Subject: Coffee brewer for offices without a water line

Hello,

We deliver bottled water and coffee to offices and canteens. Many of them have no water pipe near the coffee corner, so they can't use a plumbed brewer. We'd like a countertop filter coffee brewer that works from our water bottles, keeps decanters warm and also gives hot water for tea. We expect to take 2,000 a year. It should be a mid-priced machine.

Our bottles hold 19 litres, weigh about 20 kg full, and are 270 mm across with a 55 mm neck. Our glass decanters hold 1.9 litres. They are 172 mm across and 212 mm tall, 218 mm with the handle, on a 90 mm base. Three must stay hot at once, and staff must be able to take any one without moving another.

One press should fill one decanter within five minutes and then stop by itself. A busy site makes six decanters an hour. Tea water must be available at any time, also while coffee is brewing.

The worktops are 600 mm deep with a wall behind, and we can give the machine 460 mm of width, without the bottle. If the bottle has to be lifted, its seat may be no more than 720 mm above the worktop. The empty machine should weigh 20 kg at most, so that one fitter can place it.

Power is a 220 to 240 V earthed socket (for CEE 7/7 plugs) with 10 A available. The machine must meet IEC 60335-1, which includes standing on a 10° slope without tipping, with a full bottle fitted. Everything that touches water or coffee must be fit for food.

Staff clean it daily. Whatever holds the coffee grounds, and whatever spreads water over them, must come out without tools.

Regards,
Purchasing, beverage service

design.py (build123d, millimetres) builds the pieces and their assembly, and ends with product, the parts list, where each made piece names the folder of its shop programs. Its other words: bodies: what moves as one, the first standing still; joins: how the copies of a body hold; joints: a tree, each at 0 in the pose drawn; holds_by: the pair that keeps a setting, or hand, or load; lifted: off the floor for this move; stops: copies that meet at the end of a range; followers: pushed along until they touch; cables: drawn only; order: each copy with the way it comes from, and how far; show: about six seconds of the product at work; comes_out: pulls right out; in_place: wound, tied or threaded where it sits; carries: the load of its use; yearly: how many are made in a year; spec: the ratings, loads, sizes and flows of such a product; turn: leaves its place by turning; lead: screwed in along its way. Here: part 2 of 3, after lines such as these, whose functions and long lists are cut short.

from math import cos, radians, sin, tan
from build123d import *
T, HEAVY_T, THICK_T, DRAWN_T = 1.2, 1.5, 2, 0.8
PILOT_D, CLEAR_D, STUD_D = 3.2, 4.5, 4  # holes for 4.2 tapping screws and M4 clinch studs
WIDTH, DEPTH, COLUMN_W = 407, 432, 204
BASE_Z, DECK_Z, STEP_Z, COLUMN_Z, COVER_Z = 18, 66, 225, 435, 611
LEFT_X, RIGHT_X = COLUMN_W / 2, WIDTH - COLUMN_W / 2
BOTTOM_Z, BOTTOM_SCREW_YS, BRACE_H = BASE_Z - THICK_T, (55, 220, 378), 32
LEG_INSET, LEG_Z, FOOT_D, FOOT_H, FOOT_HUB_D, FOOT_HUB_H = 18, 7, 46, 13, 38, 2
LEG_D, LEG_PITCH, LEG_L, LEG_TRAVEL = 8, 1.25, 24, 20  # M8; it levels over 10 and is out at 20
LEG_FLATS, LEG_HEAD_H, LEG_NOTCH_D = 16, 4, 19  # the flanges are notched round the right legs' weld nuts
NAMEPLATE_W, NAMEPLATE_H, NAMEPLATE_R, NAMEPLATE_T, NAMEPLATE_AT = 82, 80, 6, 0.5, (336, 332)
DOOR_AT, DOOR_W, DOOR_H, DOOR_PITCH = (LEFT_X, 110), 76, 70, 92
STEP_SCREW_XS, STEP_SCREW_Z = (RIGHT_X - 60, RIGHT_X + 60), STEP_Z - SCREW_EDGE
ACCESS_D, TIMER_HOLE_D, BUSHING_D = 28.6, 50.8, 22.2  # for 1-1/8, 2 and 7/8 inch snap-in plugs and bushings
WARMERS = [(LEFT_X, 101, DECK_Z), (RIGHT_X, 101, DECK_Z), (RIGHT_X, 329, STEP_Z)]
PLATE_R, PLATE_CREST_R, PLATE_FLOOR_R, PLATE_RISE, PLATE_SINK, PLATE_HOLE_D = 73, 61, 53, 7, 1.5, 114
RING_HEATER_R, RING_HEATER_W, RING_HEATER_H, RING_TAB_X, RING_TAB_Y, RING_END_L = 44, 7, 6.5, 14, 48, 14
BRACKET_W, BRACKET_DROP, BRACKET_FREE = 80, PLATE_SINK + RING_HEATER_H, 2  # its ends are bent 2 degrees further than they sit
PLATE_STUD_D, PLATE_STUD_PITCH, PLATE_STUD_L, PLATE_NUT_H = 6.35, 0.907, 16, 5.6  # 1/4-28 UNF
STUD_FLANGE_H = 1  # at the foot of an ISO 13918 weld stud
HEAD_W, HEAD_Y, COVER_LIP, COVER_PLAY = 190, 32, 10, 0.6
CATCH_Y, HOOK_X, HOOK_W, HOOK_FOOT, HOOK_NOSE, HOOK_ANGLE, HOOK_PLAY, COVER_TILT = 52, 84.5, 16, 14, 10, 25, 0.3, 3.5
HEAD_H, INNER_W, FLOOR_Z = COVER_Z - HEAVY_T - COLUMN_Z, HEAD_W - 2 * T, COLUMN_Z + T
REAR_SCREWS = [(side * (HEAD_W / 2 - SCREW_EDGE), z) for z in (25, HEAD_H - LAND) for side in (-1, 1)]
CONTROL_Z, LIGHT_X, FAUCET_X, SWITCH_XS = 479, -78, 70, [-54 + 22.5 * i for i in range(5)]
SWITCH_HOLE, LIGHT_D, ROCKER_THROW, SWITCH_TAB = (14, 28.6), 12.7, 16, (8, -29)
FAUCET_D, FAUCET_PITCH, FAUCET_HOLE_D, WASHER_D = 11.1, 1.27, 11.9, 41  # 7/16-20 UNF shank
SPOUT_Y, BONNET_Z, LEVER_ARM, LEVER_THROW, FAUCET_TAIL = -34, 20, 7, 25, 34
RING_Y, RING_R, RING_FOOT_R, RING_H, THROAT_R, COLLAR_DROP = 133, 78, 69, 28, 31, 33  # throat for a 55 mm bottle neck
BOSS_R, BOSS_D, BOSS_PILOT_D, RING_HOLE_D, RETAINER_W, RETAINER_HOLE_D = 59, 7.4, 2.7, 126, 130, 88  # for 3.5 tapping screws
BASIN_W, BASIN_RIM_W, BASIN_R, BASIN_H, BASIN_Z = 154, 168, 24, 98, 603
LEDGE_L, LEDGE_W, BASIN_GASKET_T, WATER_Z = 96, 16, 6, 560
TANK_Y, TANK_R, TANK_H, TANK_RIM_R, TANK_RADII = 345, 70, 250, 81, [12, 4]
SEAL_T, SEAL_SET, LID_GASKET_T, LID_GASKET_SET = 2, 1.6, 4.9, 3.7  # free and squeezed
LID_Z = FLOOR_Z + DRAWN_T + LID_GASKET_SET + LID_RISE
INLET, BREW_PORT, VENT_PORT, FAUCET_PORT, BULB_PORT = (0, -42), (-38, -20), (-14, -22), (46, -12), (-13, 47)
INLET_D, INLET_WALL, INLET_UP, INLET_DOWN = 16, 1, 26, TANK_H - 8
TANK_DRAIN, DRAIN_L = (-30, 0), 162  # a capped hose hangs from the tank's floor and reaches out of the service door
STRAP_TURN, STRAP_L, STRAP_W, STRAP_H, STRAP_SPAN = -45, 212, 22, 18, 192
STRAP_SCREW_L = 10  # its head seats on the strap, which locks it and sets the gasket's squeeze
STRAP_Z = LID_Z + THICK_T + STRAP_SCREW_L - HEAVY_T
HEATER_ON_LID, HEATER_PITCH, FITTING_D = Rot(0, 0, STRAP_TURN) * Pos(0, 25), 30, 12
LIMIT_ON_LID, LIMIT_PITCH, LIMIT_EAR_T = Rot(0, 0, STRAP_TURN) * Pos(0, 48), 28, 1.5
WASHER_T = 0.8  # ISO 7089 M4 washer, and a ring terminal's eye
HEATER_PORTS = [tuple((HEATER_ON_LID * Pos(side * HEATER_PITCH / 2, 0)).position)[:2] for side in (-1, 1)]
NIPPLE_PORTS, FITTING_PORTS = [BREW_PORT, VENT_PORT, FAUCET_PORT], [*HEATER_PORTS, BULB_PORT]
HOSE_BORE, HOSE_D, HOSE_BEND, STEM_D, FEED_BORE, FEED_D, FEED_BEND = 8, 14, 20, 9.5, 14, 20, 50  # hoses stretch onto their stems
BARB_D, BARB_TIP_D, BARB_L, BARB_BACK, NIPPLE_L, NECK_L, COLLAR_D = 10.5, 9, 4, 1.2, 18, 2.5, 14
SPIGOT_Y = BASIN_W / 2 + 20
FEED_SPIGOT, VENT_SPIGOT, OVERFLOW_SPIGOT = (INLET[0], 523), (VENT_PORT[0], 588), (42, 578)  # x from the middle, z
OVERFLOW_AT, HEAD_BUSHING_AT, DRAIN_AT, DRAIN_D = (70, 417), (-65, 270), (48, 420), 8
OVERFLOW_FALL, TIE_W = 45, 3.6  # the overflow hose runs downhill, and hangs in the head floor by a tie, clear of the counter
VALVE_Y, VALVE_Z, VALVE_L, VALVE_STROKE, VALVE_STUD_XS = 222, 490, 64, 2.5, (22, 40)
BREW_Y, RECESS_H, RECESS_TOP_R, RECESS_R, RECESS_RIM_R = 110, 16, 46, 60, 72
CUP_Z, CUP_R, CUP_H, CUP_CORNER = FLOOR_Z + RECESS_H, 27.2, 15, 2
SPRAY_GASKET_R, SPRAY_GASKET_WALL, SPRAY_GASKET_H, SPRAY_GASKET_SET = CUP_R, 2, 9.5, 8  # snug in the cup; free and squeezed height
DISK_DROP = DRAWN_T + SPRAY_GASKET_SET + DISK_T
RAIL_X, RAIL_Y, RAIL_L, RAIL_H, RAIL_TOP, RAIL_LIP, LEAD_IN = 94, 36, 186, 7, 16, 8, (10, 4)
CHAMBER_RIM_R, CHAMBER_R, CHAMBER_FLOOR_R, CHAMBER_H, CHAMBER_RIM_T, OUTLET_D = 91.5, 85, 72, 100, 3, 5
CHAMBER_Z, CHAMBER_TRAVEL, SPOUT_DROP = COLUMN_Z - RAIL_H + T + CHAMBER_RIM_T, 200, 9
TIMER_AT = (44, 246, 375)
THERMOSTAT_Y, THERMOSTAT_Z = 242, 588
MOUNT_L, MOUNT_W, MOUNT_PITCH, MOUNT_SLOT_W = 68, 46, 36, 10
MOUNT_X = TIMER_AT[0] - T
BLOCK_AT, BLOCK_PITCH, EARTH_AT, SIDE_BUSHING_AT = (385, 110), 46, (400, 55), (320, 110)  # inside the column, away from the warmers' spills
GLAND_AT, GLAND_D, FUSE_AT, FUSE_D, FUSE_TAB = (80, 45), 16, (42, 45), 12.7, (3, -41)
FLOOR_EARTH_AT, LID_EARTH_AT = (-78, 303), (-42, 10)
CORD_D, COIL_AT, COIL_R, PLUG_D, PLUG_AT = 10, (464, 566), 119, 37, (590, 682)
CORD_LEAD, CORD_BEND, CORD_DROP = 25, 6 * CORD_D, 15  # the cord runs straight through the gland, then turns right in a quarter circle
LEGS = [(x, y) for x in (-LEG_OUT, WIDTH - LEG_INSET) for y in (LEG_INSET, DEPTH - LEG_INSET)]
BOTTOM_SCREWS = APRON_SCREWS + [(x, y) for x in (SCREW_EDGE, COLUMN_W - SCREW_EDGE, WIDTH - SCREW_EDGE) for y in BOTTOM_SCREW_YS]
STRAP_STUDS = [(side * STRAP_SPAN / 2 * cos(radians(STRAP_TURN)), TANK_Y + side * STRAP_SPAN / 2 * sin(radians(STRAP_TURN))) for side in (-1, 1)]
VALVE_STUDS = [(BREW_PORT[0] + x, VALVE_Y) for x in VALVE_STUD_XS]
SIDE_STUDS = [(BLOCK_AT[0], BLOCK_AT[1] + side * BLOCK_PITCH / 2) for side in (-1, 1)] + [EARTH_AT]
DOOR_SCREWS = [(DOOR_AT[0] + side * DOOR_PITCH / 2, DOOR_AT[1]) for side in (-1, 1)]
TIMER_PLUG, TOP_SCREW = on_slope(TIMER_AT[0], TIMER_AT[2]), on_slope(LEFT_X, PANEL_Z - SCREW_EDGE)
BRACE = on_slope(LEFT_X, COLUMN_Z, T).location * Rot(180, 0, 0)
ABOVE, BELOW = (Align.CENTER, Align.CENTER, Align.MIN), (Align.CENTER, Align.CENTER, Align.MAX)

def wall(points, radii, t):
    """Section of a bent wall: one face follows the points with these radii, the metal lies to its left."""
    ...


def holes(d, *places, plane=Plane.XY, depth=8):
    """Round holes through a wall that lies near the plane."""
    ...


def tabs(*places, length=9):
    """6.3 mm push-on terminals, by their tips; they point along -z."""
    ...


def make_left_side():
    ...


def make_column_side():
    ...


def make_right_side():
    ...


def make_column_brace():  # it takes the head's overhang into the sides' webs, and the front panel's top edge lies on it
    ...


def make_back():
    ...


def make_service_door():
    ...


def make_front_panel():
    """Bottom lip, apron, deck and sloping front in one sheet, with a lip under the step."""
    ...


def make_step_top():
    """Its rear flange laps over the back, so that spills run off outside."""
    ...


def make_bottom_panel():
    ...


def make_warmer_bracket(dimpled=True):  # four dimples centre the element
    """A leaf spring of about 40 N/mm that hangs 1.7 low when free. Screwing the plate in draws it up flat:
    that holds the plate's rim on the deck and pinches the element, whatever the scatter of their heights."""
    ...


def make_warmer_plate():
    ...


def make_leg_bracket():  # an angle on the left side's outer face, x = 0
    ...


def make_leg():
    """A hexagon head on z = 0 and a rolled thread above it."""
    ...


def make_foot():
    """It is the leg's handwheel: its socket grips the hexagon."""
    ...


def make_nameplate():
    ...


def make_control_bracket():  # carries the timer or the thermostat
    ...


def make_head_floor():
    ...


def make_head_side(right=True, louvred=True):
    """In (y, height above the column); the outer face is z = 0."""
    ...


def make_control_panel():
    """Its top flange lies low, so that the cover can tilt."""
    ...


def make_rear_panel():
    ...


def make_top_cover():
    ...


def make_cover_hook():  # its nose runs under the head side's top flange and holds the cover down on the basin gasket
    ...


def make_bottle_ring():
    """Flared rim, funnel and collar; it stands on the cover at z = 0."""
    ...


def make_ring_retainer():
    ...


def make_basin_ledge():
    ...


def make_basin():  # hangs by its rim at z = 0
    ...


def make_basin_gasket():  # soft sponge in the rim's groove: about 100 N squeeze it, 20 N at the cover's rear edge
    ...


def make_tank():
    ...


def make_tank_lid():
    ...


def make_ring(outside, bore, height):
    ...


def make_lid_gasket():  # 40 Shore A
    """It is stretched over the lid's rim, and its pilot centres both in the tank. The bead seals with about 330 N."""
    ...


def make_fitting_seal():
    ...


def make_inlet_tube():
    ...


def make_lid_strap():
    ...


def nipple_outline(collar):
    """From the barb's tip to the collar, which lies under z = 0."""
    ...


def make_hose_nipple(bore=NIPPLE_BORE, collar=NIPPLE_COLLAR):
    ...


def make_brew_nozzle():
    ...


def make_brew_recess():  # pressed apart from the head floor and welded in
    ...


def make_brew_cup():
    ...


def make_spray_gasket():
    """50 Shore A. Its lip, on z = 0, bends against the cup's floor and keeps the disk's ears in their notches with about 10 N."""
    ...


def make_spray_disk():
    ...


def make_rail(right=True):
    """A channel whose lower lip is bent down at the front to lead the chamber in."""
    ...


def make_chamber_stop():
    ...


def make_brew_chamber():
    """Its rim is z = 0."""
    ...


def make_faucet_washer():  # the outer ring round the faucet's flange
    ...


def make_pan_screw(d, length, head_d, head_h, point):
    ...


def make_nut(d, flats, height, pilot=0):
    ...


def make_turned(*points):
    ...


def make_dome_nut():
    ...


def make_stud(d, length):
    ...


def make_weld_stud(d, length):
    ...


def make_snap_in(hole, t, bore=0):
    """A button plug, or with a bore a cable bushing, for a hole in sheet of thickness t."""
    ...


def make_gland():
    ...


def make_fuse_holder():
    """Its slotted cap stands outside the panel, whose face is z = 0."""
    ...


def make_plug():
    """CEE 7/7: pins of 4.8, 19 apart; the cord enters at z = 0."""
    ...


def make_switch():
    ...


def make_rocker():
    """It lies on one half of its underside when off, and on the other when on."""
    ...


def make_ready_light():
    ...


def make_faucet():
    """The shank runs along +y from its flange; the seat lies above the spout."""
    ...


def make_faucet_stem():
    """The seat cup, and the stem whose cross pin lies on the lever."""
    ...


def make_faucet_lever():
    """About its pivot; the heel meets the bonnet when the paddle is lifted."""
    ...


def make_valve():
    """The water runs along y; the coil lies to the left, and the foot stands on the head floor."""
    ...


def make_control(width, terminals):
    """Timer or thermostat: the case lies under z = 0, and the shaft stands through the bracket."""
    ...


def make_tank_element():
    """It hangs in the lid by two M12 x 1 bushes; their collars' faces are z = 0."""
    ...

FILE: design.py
def make_sensing_bulb():
    """It goes in from above, with its seal under the gland's head and a nut under the lid."""
    with BuildPart() as bulb:
        add(make_nut(1.2, FITTING_D + 7, 4))
        Cylinder(FITTING_D / 2, 12, align=BELOW)
        Cylinder(3.2, 200, align=BELOW)
    return bulb.part

def make_high_limit():
    """The holes in its ears take the studs' flanges, so that its sensing face lies flat on the lid."""
    with BuildPart() as limit:
        with BuildSketch():
            SlotCenterToCenter(LIMIT_PITCH, 11)
        extrude(amount=LIMIT_EAR_T)
        Cylinder(8, 12, align=ABOVE)
        holes(5.8, *GridLocations(LIMIT_PITCH, 0, 2, 1).locations)
        tabs((0, -4, 11), (0, 4, 11))
    return limit.part


def make_warmer_element():
    """An open ring of flattened tube on z = 0. Its cold ends turn down behind the bracket, so the tabs lie low and under the plate."""
    with BuildPart() as element:
        with BuildSketch():
            Circle(RING_HEATER_R + RING_HEATER_W / 2)
            Circle(RING_HEATER_R - RING_HEATER_W / 2, mode=Mode.SUBTRACT)
            Rectangle(2 * RING_TAB_X - RING_HEATER_W, RING_TAB_Y, align=(Align.CENTER, Align.MIN), mode=Mode.SUBTRACT)
            with Locations((0, RING_TAB_Y)), GridLocations(2 * RING_TAB_X, 0, 2, 1):
                Rectangle(RING_HEATER_W, RING_HEATER_W, align=(Align.CENTER, Align.MAX))
        extrude(amount=RING_HEATER_H)
        with Locations((0, RING_TAB_Y, RING_HEATER_H)), GridLocations(2 * RING_TAB_X, 0, 2, 1):
            Cylinder(RING_HEATER_H / 2, RING_HEATER_H + RING_END_L, align=BELOW)
            tabs((0, 0, -RING_HEATER_H - RING_END_L - 9))
    return element.part


def make_terminal_block():
    with BuildPart() as block:
        Box(22, BLOCK_PITCH + 12, 4, align=ABOVE)
        Box(22, 28, 14, align=ABOVE)
        holes(CLEAR_D, *GridLocations(0, BLOCK_PITCH, 1, 2).locations, depth=10)
        with Locations((0, 0, 13)), GridLocations(12, 14, 2, 2):
            tabs((0, 0))
    return block.part


def make_hose(points, d=HOSE_D, bore=HOSE_BORE, bend=HOSE_BEND):
    with BuildPart() as hose:
        with BuildLine() as path:
            FilletPolyline(*points, radius=bend)
        with BuildSketch(Plane(points[0], z_dir=Vector(points[1]) - Vector(points[0]))):
            Circle(d / 2)
            Circle(bore / 2, mode=Mode.SUBTRACT)
        sweep(path=path.line)
    return hose.part


def make_cable_tie(d):
    with BuildPart() as tie:
        Cylinder(d / 2 + 0.8, TIE_W)
        with Locations((-d / 2 - 2, 0)):
            Box(4, 4.5, TIE_W)
        Hole(d / 2 - 0.2)
    return tie.part


def make_bottle():
    """A 19 L bottle upside down, its mouth at z = 0; the shoulder lies in the ring's flare."""
    seat = COVER_Z + RING_H - WATER_Z
    ribs = [(r, z + dz) for z in (165, 225, 315, 375) for r, dz in ((135, -8), (131, 0), (135, 8))]
    with BuildPart() as bottle:
        line = [(27.5, 0), (27.5, seat - 22), (RING_R - 3, seat), (135, seat + 25), *ribs, (135, 460), (0, 460)]
        revolve(Plane.XZ * wall(line, [12, 60, 30] + [5] * len(ribs) + [40], 1.5), Axis.Z)
    return bottle.part


def make_decanter():
    with BuildPart() as decanter:
        line = [(0, 0), (47, 0), (92, 32), (62, 125), (34, 180), (46, 212)]
        revolve(Plane.XZ * wall(line, [10, 35, 120, 25], 2), Axis.Z)
        with BuildSketch(Plane.YZ):
            Polygon((-37, 190), (-36, 178), (-92, 200), (-130, 112), (-142, 116), (-104, 218), align=None)
        extrude(amount=9, both=True)
    return decanter.part


# ---- Places

MIDDLE, OVER = Pos(LEFT_X, 0), Rot(180, 0, 0)
BACK = Plane.XZ.offset(-DEPTH).location  # in (x, z); its z points forward
SIDE = Plane.YZ.offset(COLUMN_W).location  # in (y, z); its z points to the right
PANEL = MIDDLE * Pos(0, HEAD_Y, CONTROL_Z) * Rot(90, 0, 0)
FAUCET = MIDDLE * Pos(FAUCET_X, HEAD_Y - HEAVY_T, CONTROL_Z)
LEVER = FAUCET * Pos(0, SPOUT_Y + LEVER_ARM, BONNET_Z + 5)
RING, BREW, TANK = MIDDLE * Pos(0, RING_Y, COVER_Z), MIDDLE * Pos(0, BREW_Y), MIDDLE * Pos(0, TANK_Y)
DRAIN = TANK * Pos(*TANK_DRAIN, FLOOR_Z - TANK_H + DRAWN_T) * OVER  # on the tank's floor; its z points down
LID, STRAP = TANK * Pos(0, 0, LID_Z), TANK * Pos(0, 0, STRAP_Z) * Rot(0, 0, STRAP_TURN)
HEATER, LIMIT = LID * HEATER_ON_LID * Pos(0, 0, -SEAL_SET), LID * LIMIT_ON_LID * Pos(0, 0, THICK_T)
BULB = LID * Pos(*BULB_PORT, THICK_T + SEAL_SET)
FITTINGS = [*[LID * Pos(port) for port in HEATER_PORTS], LID * Pos(*BULB_PORT, THICK_T) * OVER]  # the seal lies under z = 0
VALVE = MIDDLE * Pos(BREW_PORT[0], VALVE_Y, VALVE_Z)
TIMER = Pos(TIMER_AT) * Rot(90, 0, 0)
THERMOSTAT = MIDDLE * Pos(MOUNT_X - INNER_W / 2, THERMOSTAT_Y, THERMOSTAT_Z) * Rot(0, 0, 180)
BLOCK, FUSE = SIDE * Pos(*BLOCK_AT, -T) * OVER, BACK * Pos(FUSE_AT) * OVER
EARTHS = [SIDE * Pos(*EARTH_AT, -T) * OVER, MIDDLE * Pos(*FLOOR_EARTH_AT, FLOOR_Z), LID * Pos(*LID_EARTH_AT, THICK_T + STUD_FLANGE_H)]
LIMIT_EARS = [LIMIT * Pos(side * LIMIT_PITCH / 2, 0, LIMIT_EAR_T) for side in (-1, 1)]  # plain washers span their wide holes
LOCKED = [*[place * Pos(0, 0, WASHER_T) for place in EARTHS], *[MIDDLE * Pos(x, y, FLOOR_Z + 2) for x, y in VALVE_STUDS],
          *[place * Pos(0, 0, WASHER_T) for place in LIMIT_EARS]]  # nuts on toothed washers
RING_HEATERS = [Pos(x, y, z - BRACKET_DROP) for x, y, z in WARMERS]
SWITCHES = [PANEL * Pos(x, 0) for x in SWITCH_XS]
TIMER_TABS, THERMOSTAT_TABS = (-12, 0, 12), (-8, 8)


def at(place, x=0, y=0, z=0):
    return tuple((place * Pos(x, y, z)).position)


def from_lid(port, z, up=4):
    """A hose's first two points: on its nipple, and straight above it."""
    return [at(LID, *port, up), at(TANK, *port, z)]


def from_basin(spigot):
    return at(MIDDLE, spigot[0], RING_Y + SPIGOT_Y - 18, spigot[1])

HOSES = {
    "Brew hose": [*from_lid(BREW_PORT, VALVE_Z), at(VALVE, y=15)],
    "Nozzle hose": [at(VALVE, y=-15), at(VALVE, y=-60), at(BREW, z=VALVE_Z), at(BREW, z=CUP_Z + 3)],
    "Faucet hose": [*from_lid(FAUCET_PORT, VALVE_Z), at(MIDDLE, FAUCET_PORT[0], 200, VALVE_Z), at(FAUCET, y=100), at(FAUCET, y=17)],
    "Drain hose": [at(DRAIN, z=4), at(DRAIN, z=DRAIN_L)],
    "Vent hose": [*from_lid(VENT_PORT, VENT_SPIGOT[1]), from_basin(VENT_SPIGOT)],
    "Feed hose": [*from_lid(INLET, FEED_SPIGOT[1], 8), from_basin(FEED_SPIGOT)],
    "Overflow hose": [from_basin(OVERFLOW_SPIGOT), at(MIDDLE, OVERFLOW_SPIGOT[0], 280, OVERFLOW_SPIGOT[1]),
                      at(MIDDLE, *OVERFLOW_AT, OVERFLOW_SPIGOT[1] - OVERFLOW_FALL), at(MIDDLE, *OVERFLOW_AT, FOOT_H)],
}


def tie_place(hose, end):
    tip, towards = (Vector(p) for p in (HOSES[hose][::-1] if end else HOSES[hose])[:2])
    way = (towards - tip).normalized()
    return Plane(tip + 5 * way, (1, 0, 0), way).location


TIES = [(hose, end) for hose in HOSES if hose != "Feed hose" for end in (0, 1)][:-1]

if __name__ == "__main__":
    tapping, screw = make_pan_screw(4.2, 9.5, 8, 3.5, 3.4), make_pan_screw(4, 8, 8, 3.1, 0.5)
    nut, thin_nut, plate_nut, dome_nut = make_nut(4, 7, 3.2), make_nut(FITTING_D, 18, 6), make_nut(PLATE_STUD_D, 12.7, PLATE_NUT_H, 8), make_dome_nut()
    weld_nut, leg, foot, leg_bracket = make_nut(LEG_D, 14, 6.5, 10.4), make_leg(), make_foot(), make_leg_bracket()
    clinch_stud, strap_stud, weld_stud, plate_stud = make_stud(4, 12), make_stud(6, 30), make_weld_stud(4, 8), make_weld_stud(PLATE_STUD_D, PLATE_STUD_L)
    bracket, plate, ring_heater, mount = make_warmer_bracket(), make_warmer_plate(), make_warmer_element(), make_control_bracket()

    ledge, nipple, seal, switch, rocker = make_basin_ledge(), make_hose_nipple(), make_fitting_seal(), make_switch(), make_rocker()
    button, bushing = make_snap_in(ACCESS_D, THICK_T), make_snap_in(BUSHING_D, T, 17.5)
    tie, large_tie = make_cable_tie(HOSE_D), make_cable_tie(FEED_D)
    spacer = make_ring(10, 6.2, STRAP_Z - FLOOR_Z)
    hook, ring_screw = make_cover_hook(), make_pan_screw(3.5, 9.5, 6.6, 2.9, 2.8)
    earth_ring, washer, lock_washer = make_ring(9, 4.3, WASHER_T), make_ring(9, 4.3, WASHER_T), make_ring(8, 4.3, 0.5)
    assembly = Compound(children=[
        Plane.YZ.location * make_left_side(),  # Left side-1
        SIDE * make_column_side(),  # Column side-1
        Plane.YZ.offset(WIDTH).location * make_right_side(),  # Right side-1
        BRACE * make_column_brace(),  # Column brace-1
        BACK * make_back(),  # Back-1
        BACK * Pos(*DOOR_AT, -T) * make_service_door(),  # Service door-1
        Location() * make_front_panel(),  # Front panel-1
        Pos(0, 0, STEP_Z) * make_step_top(),  # Step top-1
        Pos(0, 0, BOTTOM_Z) * make_bottom_panel(),  # Bottom panel-1
        SIDE * Pos(NAMEPLATE_AT) * make_nameplate(),  # Nameplate-1
        *[Pos(0, y, BOTTOM_Z) * leg_bracket for _, y in LEGS[:2]],  # Leg bracket
        *[Pos(x, y, BASE_Z) * weld_nut for x, y in LEGS],  # Weld nut
        *[Pos(x, y, LEG_Z) * leg for x, y in LEGS],  # Leg
        *[Pos(x, y) * foot for x, y in LEGS],  # Foot
        *[place * bracket for place in RING_HEATERS],  # Warmer bracket
        *[place * ring_heater for place in RING_HEATERS],  # Warmer element
        *[Pos(place) * plate for place in WARMERS],  # Warmer plate
        *[Pos(x, y, z - PLATE_SINK) * OVER * plate_stud for x, y, z in WARMERS],  # Plate stud
        *[place * Pos(0, 0, -T) * OVER * plate_nut for place in RING_HEATERS],  # Plate nut
        *[Pos(x, y, BOTTOM_Z) * OVER * button for x, y, _ in WARMERS],  # Button plug
        TIMER_PLUG.location * make_snap_in(TIMER_HOLE_D, T),  # Timer plug-1
        MIDDLE * Pos(0, 0, COLUMN_Z) * make_head_floor(),  # Head floor-1
        Plane.YZ.offset(LEFT_X - HEAD_W / 2).location * Pos(0, COLUMN_Z) * make_head_side(right=False),  # Left head side-1
        Plane.YZ.offset(LEFT_X + HEAD_W / 2).location * Pos(0, COLUMN_Z) * make_head_side(),  # Right head side-1
        PANEL * Pos(0, COLUMN_Z - CONTROL_Z) * make_control_panel(),  # Control panel-1
        BACK * Pos(LEFT_X, COLUMN_Z) * make_rear_panel(),  # Rear panel-1
        MIDDLE * Pos(0, 0, COVER_Z) * make_top_cover(),  # Top cover-1
        *[MIDDLE * Pos(x, CATCH_Y, COVER_Z - HEAVY_T) * hook for x in (-HOOK_X, HOOK_X)],  # Cover hook
        RING * make_bottle_ring(),  # Bottle ring-1
        RING * Pos(0, 0, -HEAVY_T) * make_ring_retainer(),  # Ring retainer-1
        *[MIDDLE * Pos(0, RING_Y, BASIN_Z) * Rot(0, 0, turn) * Pos(-INNER_W / 2, 0) * ledge for turn in (0, 180)],  # Basin ledge
        MIDDLE * Pos(0, RING_Y, BASIN_Z) * make_basin(),  # Basin-1
        MIDDLE * Pos(0, RING_Y, COVER_Z - HEAVY_T / 2 - BASIN_GASKET_T) * make_basin_gasket(),  # Basin gasket-1
        TANK * Pos(0, 0, FLOOR_Z) * make_tank(),  # Tank-1
        TANK * Pos(0, 0, FLOOR_Z + DRAWN_T) * make_lid_gasket(),  # Lid gasket-1
        LID * make_tank_lid(),  # Tank lid-1
        LID * Pos(*INLET, -INLET_DOWN) * make_inlet_tube(),  # Inlet tube-1
        *[LID * Pos(port) * nipple for port in NIPPLE_PORTS],  # Hose nipple
        DRAIN * nipple,  # Hose nipple-4
        HEATER * make_tank_element(),  # Tank element-1
        BULB * make_sensing_bulb(),  # Sensing bulb-1
        *[place * Pos(0, 0, -SEAL_SET) * seal for place in FITTINGS],  # Fitting seal
        *[place * Pos(0, 0, THICK_T) * thin_nut for place in FITTINGS],  # Fitting nut
        LIMIT * make_high_limit(),  # High limit-1
        *[LIMIT * place * weld_stud for place in GridLocations(LIMIT_PITCH, 0, 2, 1)],  # Weld stud
        STRAP * make_lid_strap(),  # Lid strap-1
        STRAP * OVER * make_turned((3, -0.9), (4.35, -0.9), (4.35, 0), (5.5, 0), (5.5, 4), (3, 4)),  # Clinch nut-1
        STRAP * Pos(0, 0, HEAVY_T) * make_pan_screw(6, STRAP_SCREW_L, 12, 4.6, 0.6),  # Strap screw-1
        *[MIDDLE * Pos(x, y, COLUMN_Z) * strap_stud for x, y in STRAP_STUDS],  # Strap stud
        *[MIDDLE * Pos(x, y, FLOOR_Z) * spacer for x, y in STRAP_STUDS],  # Strap spacer
        *[MIDDLE * Pos(x, y, STRAP_Z + HEAVY_T) * dome_nut for x, y in STRAP_STUDS],  # Dome nut
        BREW * Pos(0, 0, FLOOR_Z) * make_brew_recess(),  # Brew recess-1
        BREW * Pos(0, 0, CUP_Z) * make_brew_cup(),  # Brew cup-1
        BREW * Pos(0, 0, CUP_Z - DRAWN_T) * make_brew_nozzle(),  # Brew nozzle-1
        BREW * Pos(0, 0, CUP_Z - DRAWN_T + (SPRAY_GASKET_H - SPRAY_GASKET_SET) / 2) * OVER * make_spray_gasket(),  # Spray gasket-1
        BREW * Pos(0, 0, CUP_Z - DISK_DROP) * make_spray_disk(),  # Spray disk-1
        MIDDLE * Pos(-RAIL_X, RAIL_Y, COLUMN_Z) * make_rail(right=False),  # Left rail-1
        MIDDLE * Pos(RAIL_X, RAIL_Y, COLUMN_Z) * make_rail(),  # Right rail-1
        BREW * Pos(0, CHAMBER_RIM_R, COLUMN_Z) * make_chamber_stop(),  # Chamber stop-1
        BREW * Pos(0, 0, CHAMBER_Z) * make_brew_chamber(),  # Brew chamber-1
        FAUCET * make_faucet(),  # Faucet-1
        FAUCET * Pos(0, SPOUT_Y) * make_faucet_stem(),  # Faucet stem-1
        LEVER * make_faucet_lever(),  # Faucet lever-1
        PANEL * Pos(FAUCET_X, 0) * make_faucet_washer(),  # Faucet washer-1
        PANEL * Pos(FAUCET_X, 0, -T) * OVER * make_ring(20, 11.6, 1),  # Faucet lock washer-1
        PANEL * Pos(FAUCET_X, 0, -T - 1) * OVER * make_nut(FAUCET_D, 16, 5),  # Faucet nut-1
        VALVE * make_valve(),  # Brew valve-1
        VALVE * Rot(0, -90, 0) * make_turned((0, 4.5), (3.5, 4.5), (3.5, 30), (0, 30)),  # Valve plunger-1
        Location() * make_hose(HOSES["Brew hose"]),  # Brew hose-1
        Location() * make_hose(HOSES["Nozzle hose"]),  # Nozzle hose-1
        Location() * make_hose(HOSES["Faucet hose"]),  # Faucet hose-1
        DRAIN * Pos(0, 0, 4) * make_ring(HOSE_D, HOSE_BORE, DRAIN_L - 4),  # Drain hose-1
        DRAIN * Pos(0, 0, DRAIN_L + 1) * OVER * make_turned((0, NIPPLE_L), *nipple_outline(3), (0, -3)),  # Drain plug-1
        Location() * make_hose(HOSES["Vent hose"]),  # Vent hose-1
        Location() * make_hose(HOSES["Overflow hose"]),  # Overflow hose-1
        Location() * make_hose(HOSES["Feed hose"], FEED_D, FEED_BORE, FEED_BEND),  # Feed hose-1
        *[tie_place(hose, end) * tie for hose, end in TIES],  # Hose tie
        MIDDLE * Pos(*OVERFLOW_AT, FLOOR_Z + TIE_W / 2) * tie,  # Hose tie-12
        *[tie_place("Feed hose", end) * large_tie for end in (0, 1)],  # Feed tie
        SWITCHES[0] * switch,  # Brew switch-1
        SWITCHES[0] * rocker,  # Brew rocker-1
        SWITCHES[1] * switch,  # Stop switch-1
        SWITCHES[1] * rocker,  # Stop rocker-1
        *[place * switch for place in SWITCHES[2:]],  # Warmer switch
        *[place * rocker for place in SWITCHES[2:]],  # Warmer rocker
        PANEL * Pos(LIGHT_X, 0) * make_ready_light(),  # Ready light-1
        *[place * mount for place in (TIMER * Pos(0, 0, HEAVY_T) * OVER, THERMOSTAT * Rot(0, 0, 180))],  # Control bracket
        TIMER * make_control(MOUNT_W, TIMER_TABS),  # Timer-1
        TIMER * make_turned((3.05, 2.5), (10, 2.5), (9, 12), (0, 12), (0, 9), (3.05, 9)),  # Timer knob-1
        THERMOSTAT * make_control(30, THERMOSTAT_TABS),  # Thermostat-1
        *[control * Pos(0, 0, HEAVY_T) * place * screw for control in (TIMER, THERMOSTAT) for place in GridLocations(MOUNT_PITCH, 0, 2, 1)],  # Control screw
        BLOCK * make_terminal_block(),  # Terminal block-1
        *[SIDE * Pos(y, z) * OVER * clinch_stud for y, z in SIDE_STUDS[:2]],  # Clinch stud
        *[MIDDLE * Pos(x, y, COLUMN_Z) * clinch_stud for x, y in VALVE_STUDS],  # Clinch stud
        *[place * Pos(0, 0, -T) * clinch_stud for place in EARTHS[:2]],  # Earth stud
        EARTHS[2] * Pos(0, 0, -STUD_FLANGE_H) * weld_stud,  # Weld stud-3
        *[place * earth_ring for place in EARTHS],  # Earth ring
        *[place * washer for place in LIMIT_EARS],  # Plain washer
        *[place * lock_washer for place in LOCKED],  # Lock washer
        *[place * Pos(0, 0, 0.5) * nut for place in LOCKED],  # Nut
        *[SIDE * Pos(y, z, -T - 4) * OVER * nut for y, z in SIDE_STUDS[:2]],  # Nut
        *[place * bushing for place in (SIDE * Pos(SIDE_BUSHING_AT), MIDDLE * Pos(*HEAD_BUSHING_AT, COLUMN_Z) * OVER)],  # Bushing
        BACK * Pos(GLAND_AT) * OVER * make_gland(),  # Cord gland-1
        BACK * Pos(*GLAND_AT, T) * make_nut(GLAND_D, 22, 5),  # Gland nut-1
        FUSE * make_fuse_holder(),  # Fuse holder-1
        BACK * Pos(*FUSE_AT, T) * make_nut(FUSE_D, 16, 5),  # Fuse nut-1
        Pos(*PLUG_AT, PLUG_D / 2) * Rot(0, 90, 0) * make_plug(),  # Mains plug-1
        *[Pos(x, y, BOTTOM_Z) * OVER * tapping for x, y in BOTTOM_SCREWS],  # Bottom screw

        *[BACK * Pos(x, z, -T) * OVER * tapping for x, z in DOOR_SCREWS],  # Panel screw
        *[BACK * Pos(x, STEP_SCREW_Z, -T) * OVER * tapping for x in STEP_SCREW_XS],  # Panel screw
        *[BACK * Pos(LEFT_X + x, COLUMN_Z + z, out) * OVER * tapping for (x, z), out in zip(REAR_SCREWS, (0, 0, -HEAVY_T, -HEAVY_T))],  # Panel screw
        TOP_SCREW.location * tapping,  # Panel screw-9
        *[RING * Pos(0, 0, -2 * HEAVY_T) * place * OVER * ring_screw for place in PolarLocations(BOSS_R, 4, 45)],  # Ring screw
        MIDDLE * Pos(0, RING_Y, WATER_Z) * make_bottle(),  # Water bottle-1
        Pos(WARMERS[0]) * Pos(0, 0, DRAWN_T - PLATE_SINK) * make_decanter(),  # Decanter-1
    ])


# ---- The product

def made(name, material="stainless steel 304", finish="stainless steel", **more):
    return {name: {"folder": name.lower().replace(" ", "_"), "material": material, "finish": finish, **more}}


def bought(name, what, finish, material, **more):
    return {name: {"bought": what, "finish": finish, "material": material, **more}}


def thread(male, d, pitch, start, end):
    return {"male": male, "d": d, "pitch": pitch, "from": start, "to": end}


def nut_of(name, what, d, pitch, height, finish="stainless steel", material="stainless steel 304"):
    return bought(name, what, finish, material, threads=[thread(False, d, pitch, (0, 0, 0), (0, 0, height))])


def copies(name, *numbers):
    return [f"{name}-{n}" for n in numbers]


def put(names, way, travel, **more):
    return {"put": names if isinstance(names, list) else [names], "from": way, "travel": travel, **more}


def group(name, first, *steps):
    return {"group": name, "steps": [{"put": [first]}, *steps]}


def wire(colour, *points, d=2.4, first_ways=()):
    ends = [points[0], *points, points[-1]]
    ways = [tuple((Vector(after) - Vector(before)).normalized()) for before, after in zip(ends, ends[2:])]
    ways[:len(first_ways)] = first_ways
    return {"d": d, "finish": colour, "through": [["frame", point, way] for point, way in zip(points, ways)]}


def bundle(route, n):
    """The n-th of six wires that run together, round the stop switch's wire in the middle."""
    across, aside = 4.5 * cos(radians(60 * n)), 4.5 * sin(radians(60 * n))
    return [(x + across, y + aside, z + across) for x, y, z in route]


def tab(place, x, y, z, way):
    """A terminal's tip, and where its wire has left it."""
    return [at(place, x, y, z), at(place, *(Vector(x, y, z) + 14 * Vector(way)))]


def link(colour, start, end, *route):
    return wire(colour + " plastic", *start, *route, *end[::-1])


UP, DOWN, LEFT, RIGHT, FRONT, REAR = (0, 0, 1), (0, 0, -1), (-1, 0, 0), (1, 0, 0), (0, -1, 0), (0, 1, 0)
STAINLESS = ["Left side", "Column side", "Right side", "Column brace", "Back", "Service door", "Front panel", "Step top", "Bottom panel", "Leg bracket", "Warmer bracket",
             "Control bracket", "Head floor", "Left head side", "Right head side", "Control panel", "Rear panel", "Top cover", "Cover hook",
             "Ring retainer", "Basin ledge", "Tank", "Tank lid", "Inlet tube", "Hose nipple", "Lid strap", "Brew recess", "Brew cup", "Brew nozzle",
             "Spray disk", "Left rail", "Right rail", "Chamber stop", "Faucet washer"]
STEEL, BLACK = ("stainless steel", "stainless steel 304"), ("black plastic", "PA6")
FAUCET_UNIT = "self-closing hot water faucet, 7/16-20 shank"

BREW_UNIT, STOP_UNIT, WARMER_UNIT = [f"{kind} rocker switch 250 V 16 A, sealed to IP65" for kind in ("momentary", "momentary normally closed", "on-off")]  # spills from the bottle run over them
VALVE_UNIT, THERMOSTAT_UNIT = "solenoid valve, normally closed, 240 V 8 W", "capillary thermostat 93 C, 250 V 16 A"
# The timer rests, also at power-up, until the brew switch puts live on its load tab. That starts it, and its own contact
# from the live tab then holds it and the valve on for the set time. A power cut resets it, and so does the stop switch in its live feed.
TIMER_UNIT = "self-holding brew timer with knob, started by a pulse on its load tab, 8 min, 240 V"
CONTROL_THREADS = [thread(False, 4, 0.7, (x, 0, 0), (x, 0, -9)) for x in (-MOUNT_PITCH / 2, MOUNT_PITCH / 2)]
TIED_ON = ["Hose nipple-1", "Brew valve-1", "Brew valve-1", "Brew nozzle-1", "Hose nipple-3", "Faucet-1",
           "Hose nipple-4", "Drain plug-1", "Hose nipple-2", "Basin-1", "Basin-1"]
FLOOR_STUDS = ["Earth stud-2", *copies("Clinch stud", 3, 4), *copies("Strap stud", 1, 2)]
ROCKERS = {"brew": ("Brew rocker-1", "Brew switch-1"), "stop": ("Stop rocker-1", "Stop switch-1"), **{
    name: (f"Warmer rocker-{n}", f"Warmer switch-{n}") for n, name in enumerate(("left warmer", "right warmer", "rear warmer"), 1)}}

# The harness: silicone-insulated wire, fully insulated push-on terminals, two wires in a crimp at most
CORD_END = [at(BACK, *GLAND_AT, 8), at(BACK, *GLAND_AT, 30)]
CORD_L, CORD_N, BLOCK_L, BLOCK_N = [tab(BLOCK, x, y, 23, UP) for x in (6, -6) for y in (7, -7)]
FUSE_IN, FUSE_OUT = [tab(FUSE, 0, side * FUSE_TAB[0], FUSE_TAB[1], DOWN) for side in (-1, 1)]
MAIN_EARTH, FLOOR_EARTH, LID_EARTH = [tab(place, -4, 0, 0.8, UP) for place in EARTHS]
TIMER_L, TIMER_N, TIMER_LOAD = [tab(TIMER, x, -MOUNT_W / 2 - 9, -12, FRONT) for x in TIMER_TABS]
THERMOSTAT_IN, THERMOSTAT_OUT = [tab(THERMOSTAT, x, -24, -12, FRONT) for x in THERMOSTAT_TABS]
VALVE_IN, VALVE_N = [tab(VALVE, x, 22, 0, REAR) for x in (-34, -22)]
HEATER_IN, HEATER_OUT = [tab(HEATER, side * HEATER_PITCH / 2, 0, 25, UP) for side in (-1, 1)]
LIMIT_IN, LIMIT_N = [tab(LIMIT, 0, y, 21, UP) for y in (-4, 4)]
LIGHT_IN, LIGHT_OUT = [tab(PANEL, LIGHT_X, y, SWITCH_TAB[1], DOWN) for y in (3, -3)]
SWITCH_IN, SWITCH_OUT = [[tab(place, 0, side * SWITCH_TAB[0], SWITCH_TAB[1], DOWN) for place in SWITCHES] for side in (1, -1)]
WARMER_IN, WARMER_N = [[tab(place, side * RING_TAB_X, RING_TAB_Y, -RING_END_L - 9, REAR) for place in RING_HEATERS] for side in (-1, 1)]
ACROSS = [at(SIDE, *SIDE_BUSHING_AT, z) for z in (20, -20)] + [(40, 300, 120)]
RISER = [(14, 296, 170), (16, 288, 385), *[at(MIDDLE, *HEAD_BUSHING_AT, COLUMN_Z + z) for z in (-14, 18)]]
ALONG = [(30, 250, 463), (26, 100, 463)]
HARNESS = [
    link("brown", CORD_END, FUSE_IN, (70, 372, 42)), link("brown", FUSE_OUT, CORD_L, (100, 360, 90)), link("blue", CORD_END, CORD_N),
    link("green", CORD_END, MAIN_EARTH, (115, 340, 50), (165, 396, 55)),  # the earth core lies in a loop: if the cord slips, it is the last to pull taut
    link("green", FLOOR_EARTH, LID_EARTH, (35, 332, 462)),
    link("black", BLOCK_L, THERMOSTAT_IN, (100, 340, 140), *bundle(RISER, 0)), link("white", BLOCK_N, TIMER_N, (106, 334, 146), (44, 258, 170)),
    link("black", SWITCH_OUT[1], TIMER_L, *ALONG[::-1], *RISER[:0:-1], (14, 286, 335)),
    link("white", TIMER_N, VALVE_N, (20, 284, 318), *bundle(RISER[1:], 1)),
    link("black", THERMOSTAT_OUT, HEATER_IN), link("black", HEATER_OUT, LIMIT_IN), link("white", LIMIT_N, VALVE_N, (60, 385, 515), (36, 310, 510)),
    link("black", THERMOSTAT_IN, LIGHT_IN, (20, 270, 510), *bundle(ALONG, 0)), link("black", THERMOSTAT_OUT, LIGHT_OUT, (16, 270, 510), *bundle(ALONG, 1)),
    *[link("black", start, end) for start, end in zip([LIGHT_IN, *SWITCH_IN], SWITCH_IN)],
    link("brown", SWITCH_OUT[0], VALVE_IN, *bundle(ALONG[::-1], 2)), link("brown", VALVE_IN, TIMER_LOAD, *bundle(RISER[:0:-1], 2), (14, 286, 325)),
    link("orange", SWITCH_OUT[2], WARMER_IN[0], *bundle(ALONG[::-1] + RISER[::-1], 3), (40, 260, 50)),
    link("red", SWITCH_OUT[3], WARMER_IN[1], *bundle(ALONG[::-1] + RISER[::-1] + ACROSS[::-1], 4), (280, 250, 50)),
    link("blue", SWITCH_OUT[4], WARMER_IN[2], *bundle(ALONG[::-1] + RISER[::-1] + ACROSS[::-1], 5), (290, 405, 170)),
    link("white", BLOCK_N, WARMER_N[0], (135, 330, 80), (125, 250, 45)),
    link("white", WARMER_N[0], WARMER_N[1], (135, 250, 45), *bundle(ACROSS[1::-1], 3), (305, 250, 50)),
    link("white", WARMER_N[1], WARMER_N[2], (325, 250, 50), (335, 405, 170)),
    wire("copper", *tab(BULB, 0, 0, 4, UP), (60, 340, 560), at(THERMOSTAT, 0, -30, -20), at(THERMOSTAT, 0, -15, -20), d=1.2),  # capillary tube, no wire
]

product = {
    "name": "Bottled-water decanter coffee brewer",
    "yearly": 2000,
    "pieces": {name: piece for entry in [
        *[made(name) for name in STAINLESS],
        made("Warmer plate", "steel DC01", "black enamel"),
        made("Leg", "cold-heading steel C10C", "zinc steel",
             threads=[thread(True, LEG_D, LEG_PITCH, (0, 0, LEG_HEAD_H + 2), (0, 0, LEG_HEAD_H + LEG_L))]),
        made("Foot", "rubber EPDM", "black rubber"),
        made("Nameplate", "PET", "light grey plastic"),
        *[made(name, "PP", "black plastic") for name in ("Bottle ring", "Brew chamber")],
        made("Basin", "PP", "white plastic"),
        # soft closed-cell silicone sponge of food grade
        made("Basin gasket", "foam", "white rubber"),
        *[made(name, "silicone", "white rubber") for name in ("Lid gasket", "Spray gasket", "Fitting seal")],
        *[bought(name, what, "stainless steel", "stainless steel 420") for name, what in (
            ("Bottom screw", "TAPPING 4.2x9.5"), ("Panel screw", "TAPPING 4.2x9.5"), ("Clinch nut", "CLINCH M6"),
            ("Clinch stud", "STUD M4x12"), ("Earth stud", "STUD M4x12"), ("Strap stud", "STUD M6x30"))],
        *[bought(name, what, *STEEL) for name, what in (
            ("Control screw", "ISO7045 M4x8"), ("Strap screw", f"ISO7045 M6x{STRAP_SCREW_L}"), ("Nut", "ISO4032 M4"), ("Fitting nut", "ISO4035 M12x1"),
            ("Dome nut", "DIN1587 M6"), ("Strap spacer", "spacer sleeve 6.2 x 10"),
            ("Lock washer", "toothed lock washer DIN 6798 M4"), ("Plain washer", "ISO7089 M4"),
            ("Faucet lock washer", "toothed lock washer 7/16 in"), ("Ring screw", "TAPPING 3.5x9.5"))],
        bought("Weld stud", "weld stud M4x8", *STEEL, threads=[thread(True, 4, 0.7, (0, 0, STUD_FLANGE_H), (0, 0, 8))]),
        bought("Plate stud", "weld stud 1/4-28 x 5/8", *STEEL,
               threads=[thread(True, PLATE_STUD_D, PLATE_STUD_PITCH, (0, 0, STUD_FLANGE_H), (0, 0, PLATE_STUD_L))]),
        nut_of("Plate nut", "hexagon weld nut 1/4-28", PLATE_STUD_D, PLATE_STUD_PITCH, PLATE_NUT_H),
        nut_of("Weld nut", "weld nut DIN 929 M8", LEG_D, LEG_PITCH, 6.5),
        nut_of("Faucet nut", "jam nut 7/16-20", FAUCET_D, FAUCET_PITCH, 5),
        nut_of("Gland nut", "gland lock nut M16x1.5", GLAND_D, 1.5, 5, *BLACK),
        nut_of("Fuse nut", "panel nut 12.7 x 1.5", FUSE_D, 1.5, 5, *BLACK),
        bought("Fuse holder", "panel fuse holder 5 x 20 with fuse T 10 A 250 V", "black plastic", "PBT-GF30 V0", grams=8,
               threads=[thread(True, FUSE_D, 1.5, (0, 0, -1), (0, 0, -12))]),
        bought("Cord gland", "GLAND M16", *BLACK),
        bought("Mains plug", "earthed mains plug CEE 7/7 (Schuko), 250 V 16 A", "black plastic", "PVC", grams=60),
        bought("Earth ring", "earth ring terminal M4", "tin", "copper"),
        bought("Terminal block", "terminal block, 2 poles, 250 V 20 A", "black plastic", "bakelite", grams=25),
        bought("Bushing", "snap-in cable bushing 7/8 in", *BLACK),
        bought("Button plug", "snap-in hole plug 1-1/8 in", *BLACK),
        bought("Timer plug", "snap-in hole plug 2 in", "chrome", "ABS"),
        bought("Warmer element", "ring heating element 240 V 100 W", *STEEL, grams=70),
        bought("Tank element", "immersion heating element 240 V 1800 W", *STEEL, grams=260,
               threads=[thread(True, FITTING_D, 1, (x, 0, 1), (x, 0, 12)) for x in (-HEATER_PITCH / 2, HEATER_PITCH / 2)]),
        bought("Sensing bulb", THERMOSTAT_UNIT, *STEEL, grams=35, threads=[thread(True, FITTING_D, 1, (0, 0, -1), (0, 0, -12))]),
        bought("Thermostat", THERMOSTAT_UNIT, "black plastic", "bakelite", grams=60, threads=CONTROL_THREADS),
        bought("High limit", "high-limit thermal cut-out 110 C, 250 V 16 A", "black plastic", "bakelite", grams=8),
        bought("Timer", TIMER_UNIT, "black plastic", "PBT-GF30 V0", grams=70, threads=CONTROL_THREADS),
        bought("Timer knob", TIMER_UNIT, *BLACK),
        bought("Brew valve", VALVE_UNIT, "white plastic", "PPSU", grams=130), bought("Valve plunger", VALVE_UNIT, *STEEL),
        bought("Ready light", "neon indicator lamp, green, 240 V, sealed to IP65", "green plastic", "PC", grams=5),
        *[bought(name, BREW_UNIT, *BLACK) for name in ("Brew switch", "Brew rocker")],
        bought("Stop switch", STOP_UNIT, *BLACK), bought("Stop rocker", STOP_UNIT, "red plastic", "PA6"),
        bought("Drain plug", "barbed hose plug 8 mm", "white plastic", "PP"),
        *[bought(name, WARMER_UNIT, *BLACK) for name in ("Warmer switch", "Warmer rocker")],
        bought("Faucet", FAUCET_UNIT, "chrome", "stainless steel 304", grams=90, threads=[thread(True, FAUCET_D, FAUCET_PITCH, (0, 1, 0), (0, 14, 0))]),
        bought("Faucet stem", FAUCET_UNIT, "black plastic", "PPSU"),
        bought("Faucet lever", FAUCET_UNIT, "red plastic", "PP"),
        *[bought(name, "silicone hose 14 x 20" if name == "Feed hose" else "silicone hose 8 x 14", "white rubber", "silicone", flexible=True)
          for name in HOSES],
        *[bought(name, "cable tie 3.6 mm, as hose clamp", "white plastic", "PA6", flexible=True) for name in ("Hose tie", "Feed tie")],
        bought("Water bottle", "water bottle 18.9 L", "clear", "PET", grams=750, prop=True),
        bought("Decanter", "glass decanter 1.9 L", "clear", "glass", grams=450, prop=True),
    ] for name, piece in entry.items()},
    "bodies": {"frame": [], "chamber": ["Brew chamber-1"], "lever": ["Faucet lever-1"], "stem": ["Faucet stem-1"],
               "plunger": ["Valve plunger-1"], "knob": ["Timer knob-1"], **{name: [pair[0]] for name, pair in ROCKERS.items()},
               **{f"leg {n}": [f"Leg-{n}", f"Foot-{n}"] for n in (1, 2, 3, 4)}},
    "joins": [
        # spot welds
        *[[f"{a}-1", f"{b}-1", "weld"] for a, others in {
            "Back": ["Left side", "Column side", "Right side"], "Column brace": ["Left side", "Column side"],
            "Head floor": ["Left side", "Column side", "Column brace", "Left head side", "Right head side", "Control panel", "Left rail", "Right rail",
                           "Chamber stop", "Brew recess"],
            "Control panel": ["Left head side", "Right head side"],
            "Brew cup": ["Brew recess"]}.items() for b in others],
        *[[f"Warmer bracket-{n}", f"{side} side-1", "weld"] for n, outer in enumerate(("Left", "Right", "Right"), 1) for side in (outer, "Column")],
        ["Control bracket-1", "Left side-1", "weld"], ["Control bracket-2", "Left head side-1", "weld"],
        ["Basin ledge-1", "Left head side-1", "weld"], ["Basin ledge-2", "Right head side-1", "weld"],
        *[[name, "Top cover-1", "weld"] for name in copies("Cover hook", 1, 2)],
        # stud and projection welds
        *[[f"Plate stud-{n}", f"Warmer plate-{n}", "weld"] for n in (1, 2, 3)],
        *[[f"Plate nut-{n}", f"Warmer bracket-{n}", "weld"] for n in (1, 2, 3)],
        *[[name, "Bottom panel-1", "weld"] for name in copies("Weld nut", 3, 4)],
        *[[f"Weld nut-{n}", f"Leg bracket-{n}", "weld"] for n in (1, 2)],
        *[[f"Leg bracket-{n}", "Left side-1", "weld"] for n in (1, 2)],
        *[[name, "Tank lid-1", "weld"] for name in copies("Weld stud", 1, 2, 3)],
        # TIG welds, tight all round
        *[[name, "Tank lid-1", "weld"] for name in ["Inlet tube-1", *copies("Hose nipple", 1, 2, 3)]],
        ["Hose nipple-4", "Tank-1", "weld"],
        ["Brew nozzle-1", "Brew cup-1", "weld"],
        *[[name, "Column side-1", "press"] for name in ["Earth stud-1", *copies("Clinch stud", 1, 2)]],
        *[[name, "Head floor-1", "press"] for name in FLOOR_STUDS],
        ["Clinch nut-1", "Lid strap-1", "press"],
        *[[f"Foot-{n}", f"Leg-{n}", "snap"] for n in (1, 2, 3, 4)],
        *[[name, "Control panel-1", "snap"] for name in ["Ready light-1", *[pair[1] for pair in ROCKERS.values()]]],
        *[[name, "Bottom panel-1", "snap"] for name in copies("Button plug", 1, 2, 3)],
        ["Timer plug-1", "Front panel-1", "snap"], ["Bushing-1", "Column side-1", "snap"], ["Bushing-2", "Head floor-1", "snap"],
        ["Lid gasket-1", "Tank lid-1", "snap"],
        ["Nameplate-1", "Column side-1", "glue"],
        ["Step top-1", "Column side-1", "glue"],  # neutral-curing (alkoxy) silicone sealant of food grade fills the seam flush
        *[[f"Hose tie-{n}", f"{hose}-1", "clamp"] for n, (hose, _) in enumerate(TIES, 1)],
        ["Hose tie-12", "Overflow hose-1", "clamp"],
        *[[name, "Feed hose-1", "clamp"] for name in copies("Feed tie", 1, 2)],
        *[[f"{hose}-1", stem, "press"] for (hose, _), stem in zip(TIES, TIED_ON)],
        ["Feed hose-1", "Inlet tube-1", "press"], ["Feed hose-1", "Basin-1", "press"],
        ["Water bottle-1", "Bottle ring-1", "rests"], ["Decanter-1", "Warmer plate-1", "rests"],
    ],
    "joints": [
        {"name": "chamber", "type": "slide", "on": "frame", "moves": "chamber", "at": at(BREW, z=CHAMBER_Z), "axis": FRONT,
         "range": [0, CHAMBER_TRAVEL], "comes_out": True},
        {"name": "faucet", "type": "hinge", "on": "frame", "moves": "lever", "at": at(LEVER), "axis": LEFT, "range": [0, LEVER_THROW], "holds_by": "hand"},
        {"name": "seat cup", "type": "slide", "on": "frame", "moves": "stem", "at": at(FAUCET, 0, SPOUT_Y), "axis": UP, "range": [0, 5]},
        {"name": "valve", "type": "slide", "on": "frame", "moves": "plunger", "at": at(VALVE), "axis": LEFT, "range": [0, VALVE_STROKE]},
        {"name": "brew time", "type": "hinge", "on": "frame", "moves": "knob", "at": TIMER_AT, "axis": REAR, "range": [-120, 150],
         "holds_by": ["Timer knob-1", "Timer-1"]},
        *[{"name": name, "type": "hinge", "on": "frame", "moves": name, "at": at(place), "axis": LEFT, "range": [0, ROCKER_THROW],
           "holds_by": "hand" if name in ("brew", "stop") else list(pair)} for (name, pair), place in zip(ROCKERS.items(), SWITCHES)],
        *[{"name": f"level {n}", "type": "screw", "on": "frame", "moves": f"leg {n}", "at": (x, y, BASE_Z), "axis": DOWN, "pitch": LEG_PITCH,
           "range": [0, 360 * LEG_TRAVEL / LEG_PITCH], "lifted": True, "comes_out": True} for n, (x, y) in enumerate(LEGS, 1)],
    ],
    "followers": [{"joint": "seat cup", "between": ["Faucet stem-1", "Faucet lever-1"], "toward": -1}],
    "stops": [*[{"joint": "valve", "at": end, "between": ["Valve plunger-1", "Brew valve-1"]} for end in (0, VALVE_STROKE)],
              {"joint": "chamber", "at": 0, "between": ["Brew chamber-1", "Chamber stop-1"]},
              *[{"joint": "faucet", "at": end, "between": ["Faucet lever-1", "Faucet-1"]} for end in (0, LEVER_THROW)],
              *[{"joint": name, "at": end, "between": list(pair)} for name, pair in ROCKERS.items() for end in (0, ROCKER_THROW)]],
    "cables": [
        wire("black rubber", at(BACK, *GLAND_AT, 12), at(BACK, *GLAND_AT, -CORD_LEAD),
             at(BACK * Pos(GLAND_AT), CORD_BEND, -CORD_DROP, -CORD_LEAD - CORD_BEND), (290, 505, 10),
             *[(COIL_AT[0] + COIL_R * cos(radians(a)), COIL_AT[1] + COIL_R * sin(radians(a)), CORD_D / 2 + CORD_D * (a > -100))
               for a in range(180, -271, -45)], (*PLUG_AT, PLUG_D / 2), d=CORD_D, first_ways=(REAR, REAR, RIGHT)),
        *HARNESS,
    ],
    "order": [
        {"put": ["Left side-1"]},
        *[step for n in (1, 2) for step in (
            group(f"leg bracket {n}", f"Leg bracket-{n}", put(f"Weld nut-{n}", UP, 10)), put(f"@leg bracket {n}", LEFT, 40))],
        *[group(f"bracket {n}", f"Warmer bracket-{n}", put(f"Plate nut-{n}", DOWN, 10)) for n in (1, 2, 3)],
        put("@bracket 1", RIGHT, 40), put(["Control bracket-1", "Column brace-1"], RIGHT, 40),
        group("column side", "Column side-1", put(["Earth stud-1", *copies("Clinch stud", 1, 2)], RIGHT, 20)),
        put("@column side", RIGHT, 40),
        put("@bracket 2", RIGHT, 40), put("@bracket 3", RIGHT, 40),
        put("Right side-1", RIGHT, 40),
        put("Back-1", REAR, 20),
        group("head floor", "Head floor-1", put(FLOOR_STUDS, DOWN, 30),
              put("Brew recess-1", UP, 30), put("Brew cup-1", DOWN, 30), put("Brew nozzle-1", DOWN, 40),
              put(["Left rail-1", "Right rail-1", "Chamber stop-1"], DOWN, 20)),
        put("@head floor", UP, 30),
        put("Control panel-1", FRONT, 30),

        group("left head side", "Left head side-1", put(["Basin ledge-1", "Control bracket-2"], RIGHT, 30)),
        put("@left head side", LEFT, 90),
        group("right head side", "Right head side-1", put("Basin ledge-2", LEFT, 30)),
        put("@right head side", RIGHT, 40),
        put(["Terminal block-1", "Earth ring-1"], LEFT, 40),
        put("Lock washer-1", LEFT, 20), put(copies("Nut", 1, 8, 9), LEFT, 20),
        put("Bushing-1", RIGHT, 40), put("Bushing-2", DOWN, 20),
        put(["Cord gland-1", "Fuse holder-1"], REAR, 50), put(["Gland nut-1", "Fuse nut-1"], FRONT, 45),
        {"put": ["Timer-1", "Timer knob-1"], "path": [(0, 0, -50), (0, -300, 0)]},
        put(copies("Control screw", 1, 2), FRONT, 40),
        put("Front panel-1", FRONT, 250),
        put("Panel screw-9", tuple(TOP_SCREW.z_dir), 20),
        put("Step top-1", UP, 30),
        put(copies("Panel screw", 3, 4), REAR, 20),
        put(copies("Warmer element", 1, 2, 3), UP, 40),
        *[step for n in (1, 2, 3) for step in (group(f"plate {n}", f"Warmer plate-{n}", put(f"Plate stud-{n}", DOWN, 10)), put(f"@plate {n}", UP, 40))],
        group("tank", "Tank-1", put("Hose nipple-4", UP, 270)),
        put("@tank", UP, 470),
        group("lid", "Tank lid-1", put(copies("Weld stud", 1, 2, 3), UP, 20), put(copies("Hose nipple", 1, 2, 3), DOWN, 30), put("Inlet tube-1", DOWN, 40),
              # the thermostat hangs on its bulb's capillary until it is screwed to its bracket
              put("Fitting seal-3", UP, 20), put("Sensing bulb-1", UP, 210), put("Fitting nut-3", DOWN, 210),
              put(copies("Fitting seal", 1, 2), DOWN, 20), put("Tank element-1", DOWN, 40), put(copies("Fitting nut", 1, 2), UP, 40),
              put("High limit-1", UP, 20), put(copies("Plain washer", 1, 2), UP, 20), put(copies("Lock washer", 6, 7), UP, 20), put(copies("Nut", 6, 7), UP, 20),
              put("Lid gasket-1", DOWN, 250)),
        put("@lid", UP, 450),
        group("strap", "Lid strap-1", put("Clinch nut-1", DOWN, 10)),
        put(copies("Strap spacer", 1, 2), UP, 30), put("@strap", UP, 60), put(copies("Dome nut", 1, 2), UP, 30), put("Strap screw-1", UP, 40),
        {"put": ["Brew valve-1", "Valve plunger-1"], "path": [(0, 0, 45), (62, 0, 0), (0, 20, 0), (0, 0, 150)]},
        put(copies("Earth ring", 2, 3), UP, 20), put(copies("Lock washer", 2, 3, 4, 5), UP, 20), put(copies("Nut", 2, 3, 4, 5), UP, 20),
        {"put": ["Thermostat-1"], "path": [(0, 0, -20), (60, 0, 0), (0, 0, 90)]},
        put(copies("Control screw", 3, 4), UP, 30),
        put("Faucet washer-1", FRONT, 20), put(["Faucet-1", "Faucet stem-1", "Faucet lever-1"], FRONT, 50),
        put("Faucet lock washer-1", REAR, 40), put("Faucet nut-1", REAR, 40),
        *[put(list(pair), FRONT, 40) for pair in ROCKERS.values()],
        put("Ready light-1", FRONT, 40),
        # hoses are bent by hand and pushed onto their stems
        *[{"put": [f"{hose}-1"], "in_place": "threaded"} for hose in ("Brew hose", "Nozzle hose", "Faucet hose")],
        {"put": ["Drain hose-1"], "in_place": "threaded"},
        put("Drain plug-1", DOWN, 30),
        {"put": copies("Hose tie", 1, 2, 3, 4, 5, 6, 7, 8), "in_place": "tied"},
        put("Basin-1", UP, 120),
        *[{"put": [f"{hose}-1"], "in_place": "threaded"} for hose in ("Feed hose", "Vent hose", "Overflow hose")],
        {"put": copies("Hose tie", 9, 10, 11, 12) + copies("Feed tie", 1, 2), "in_place": "tied"},
        put("Basin gasket-1", UP, 20),
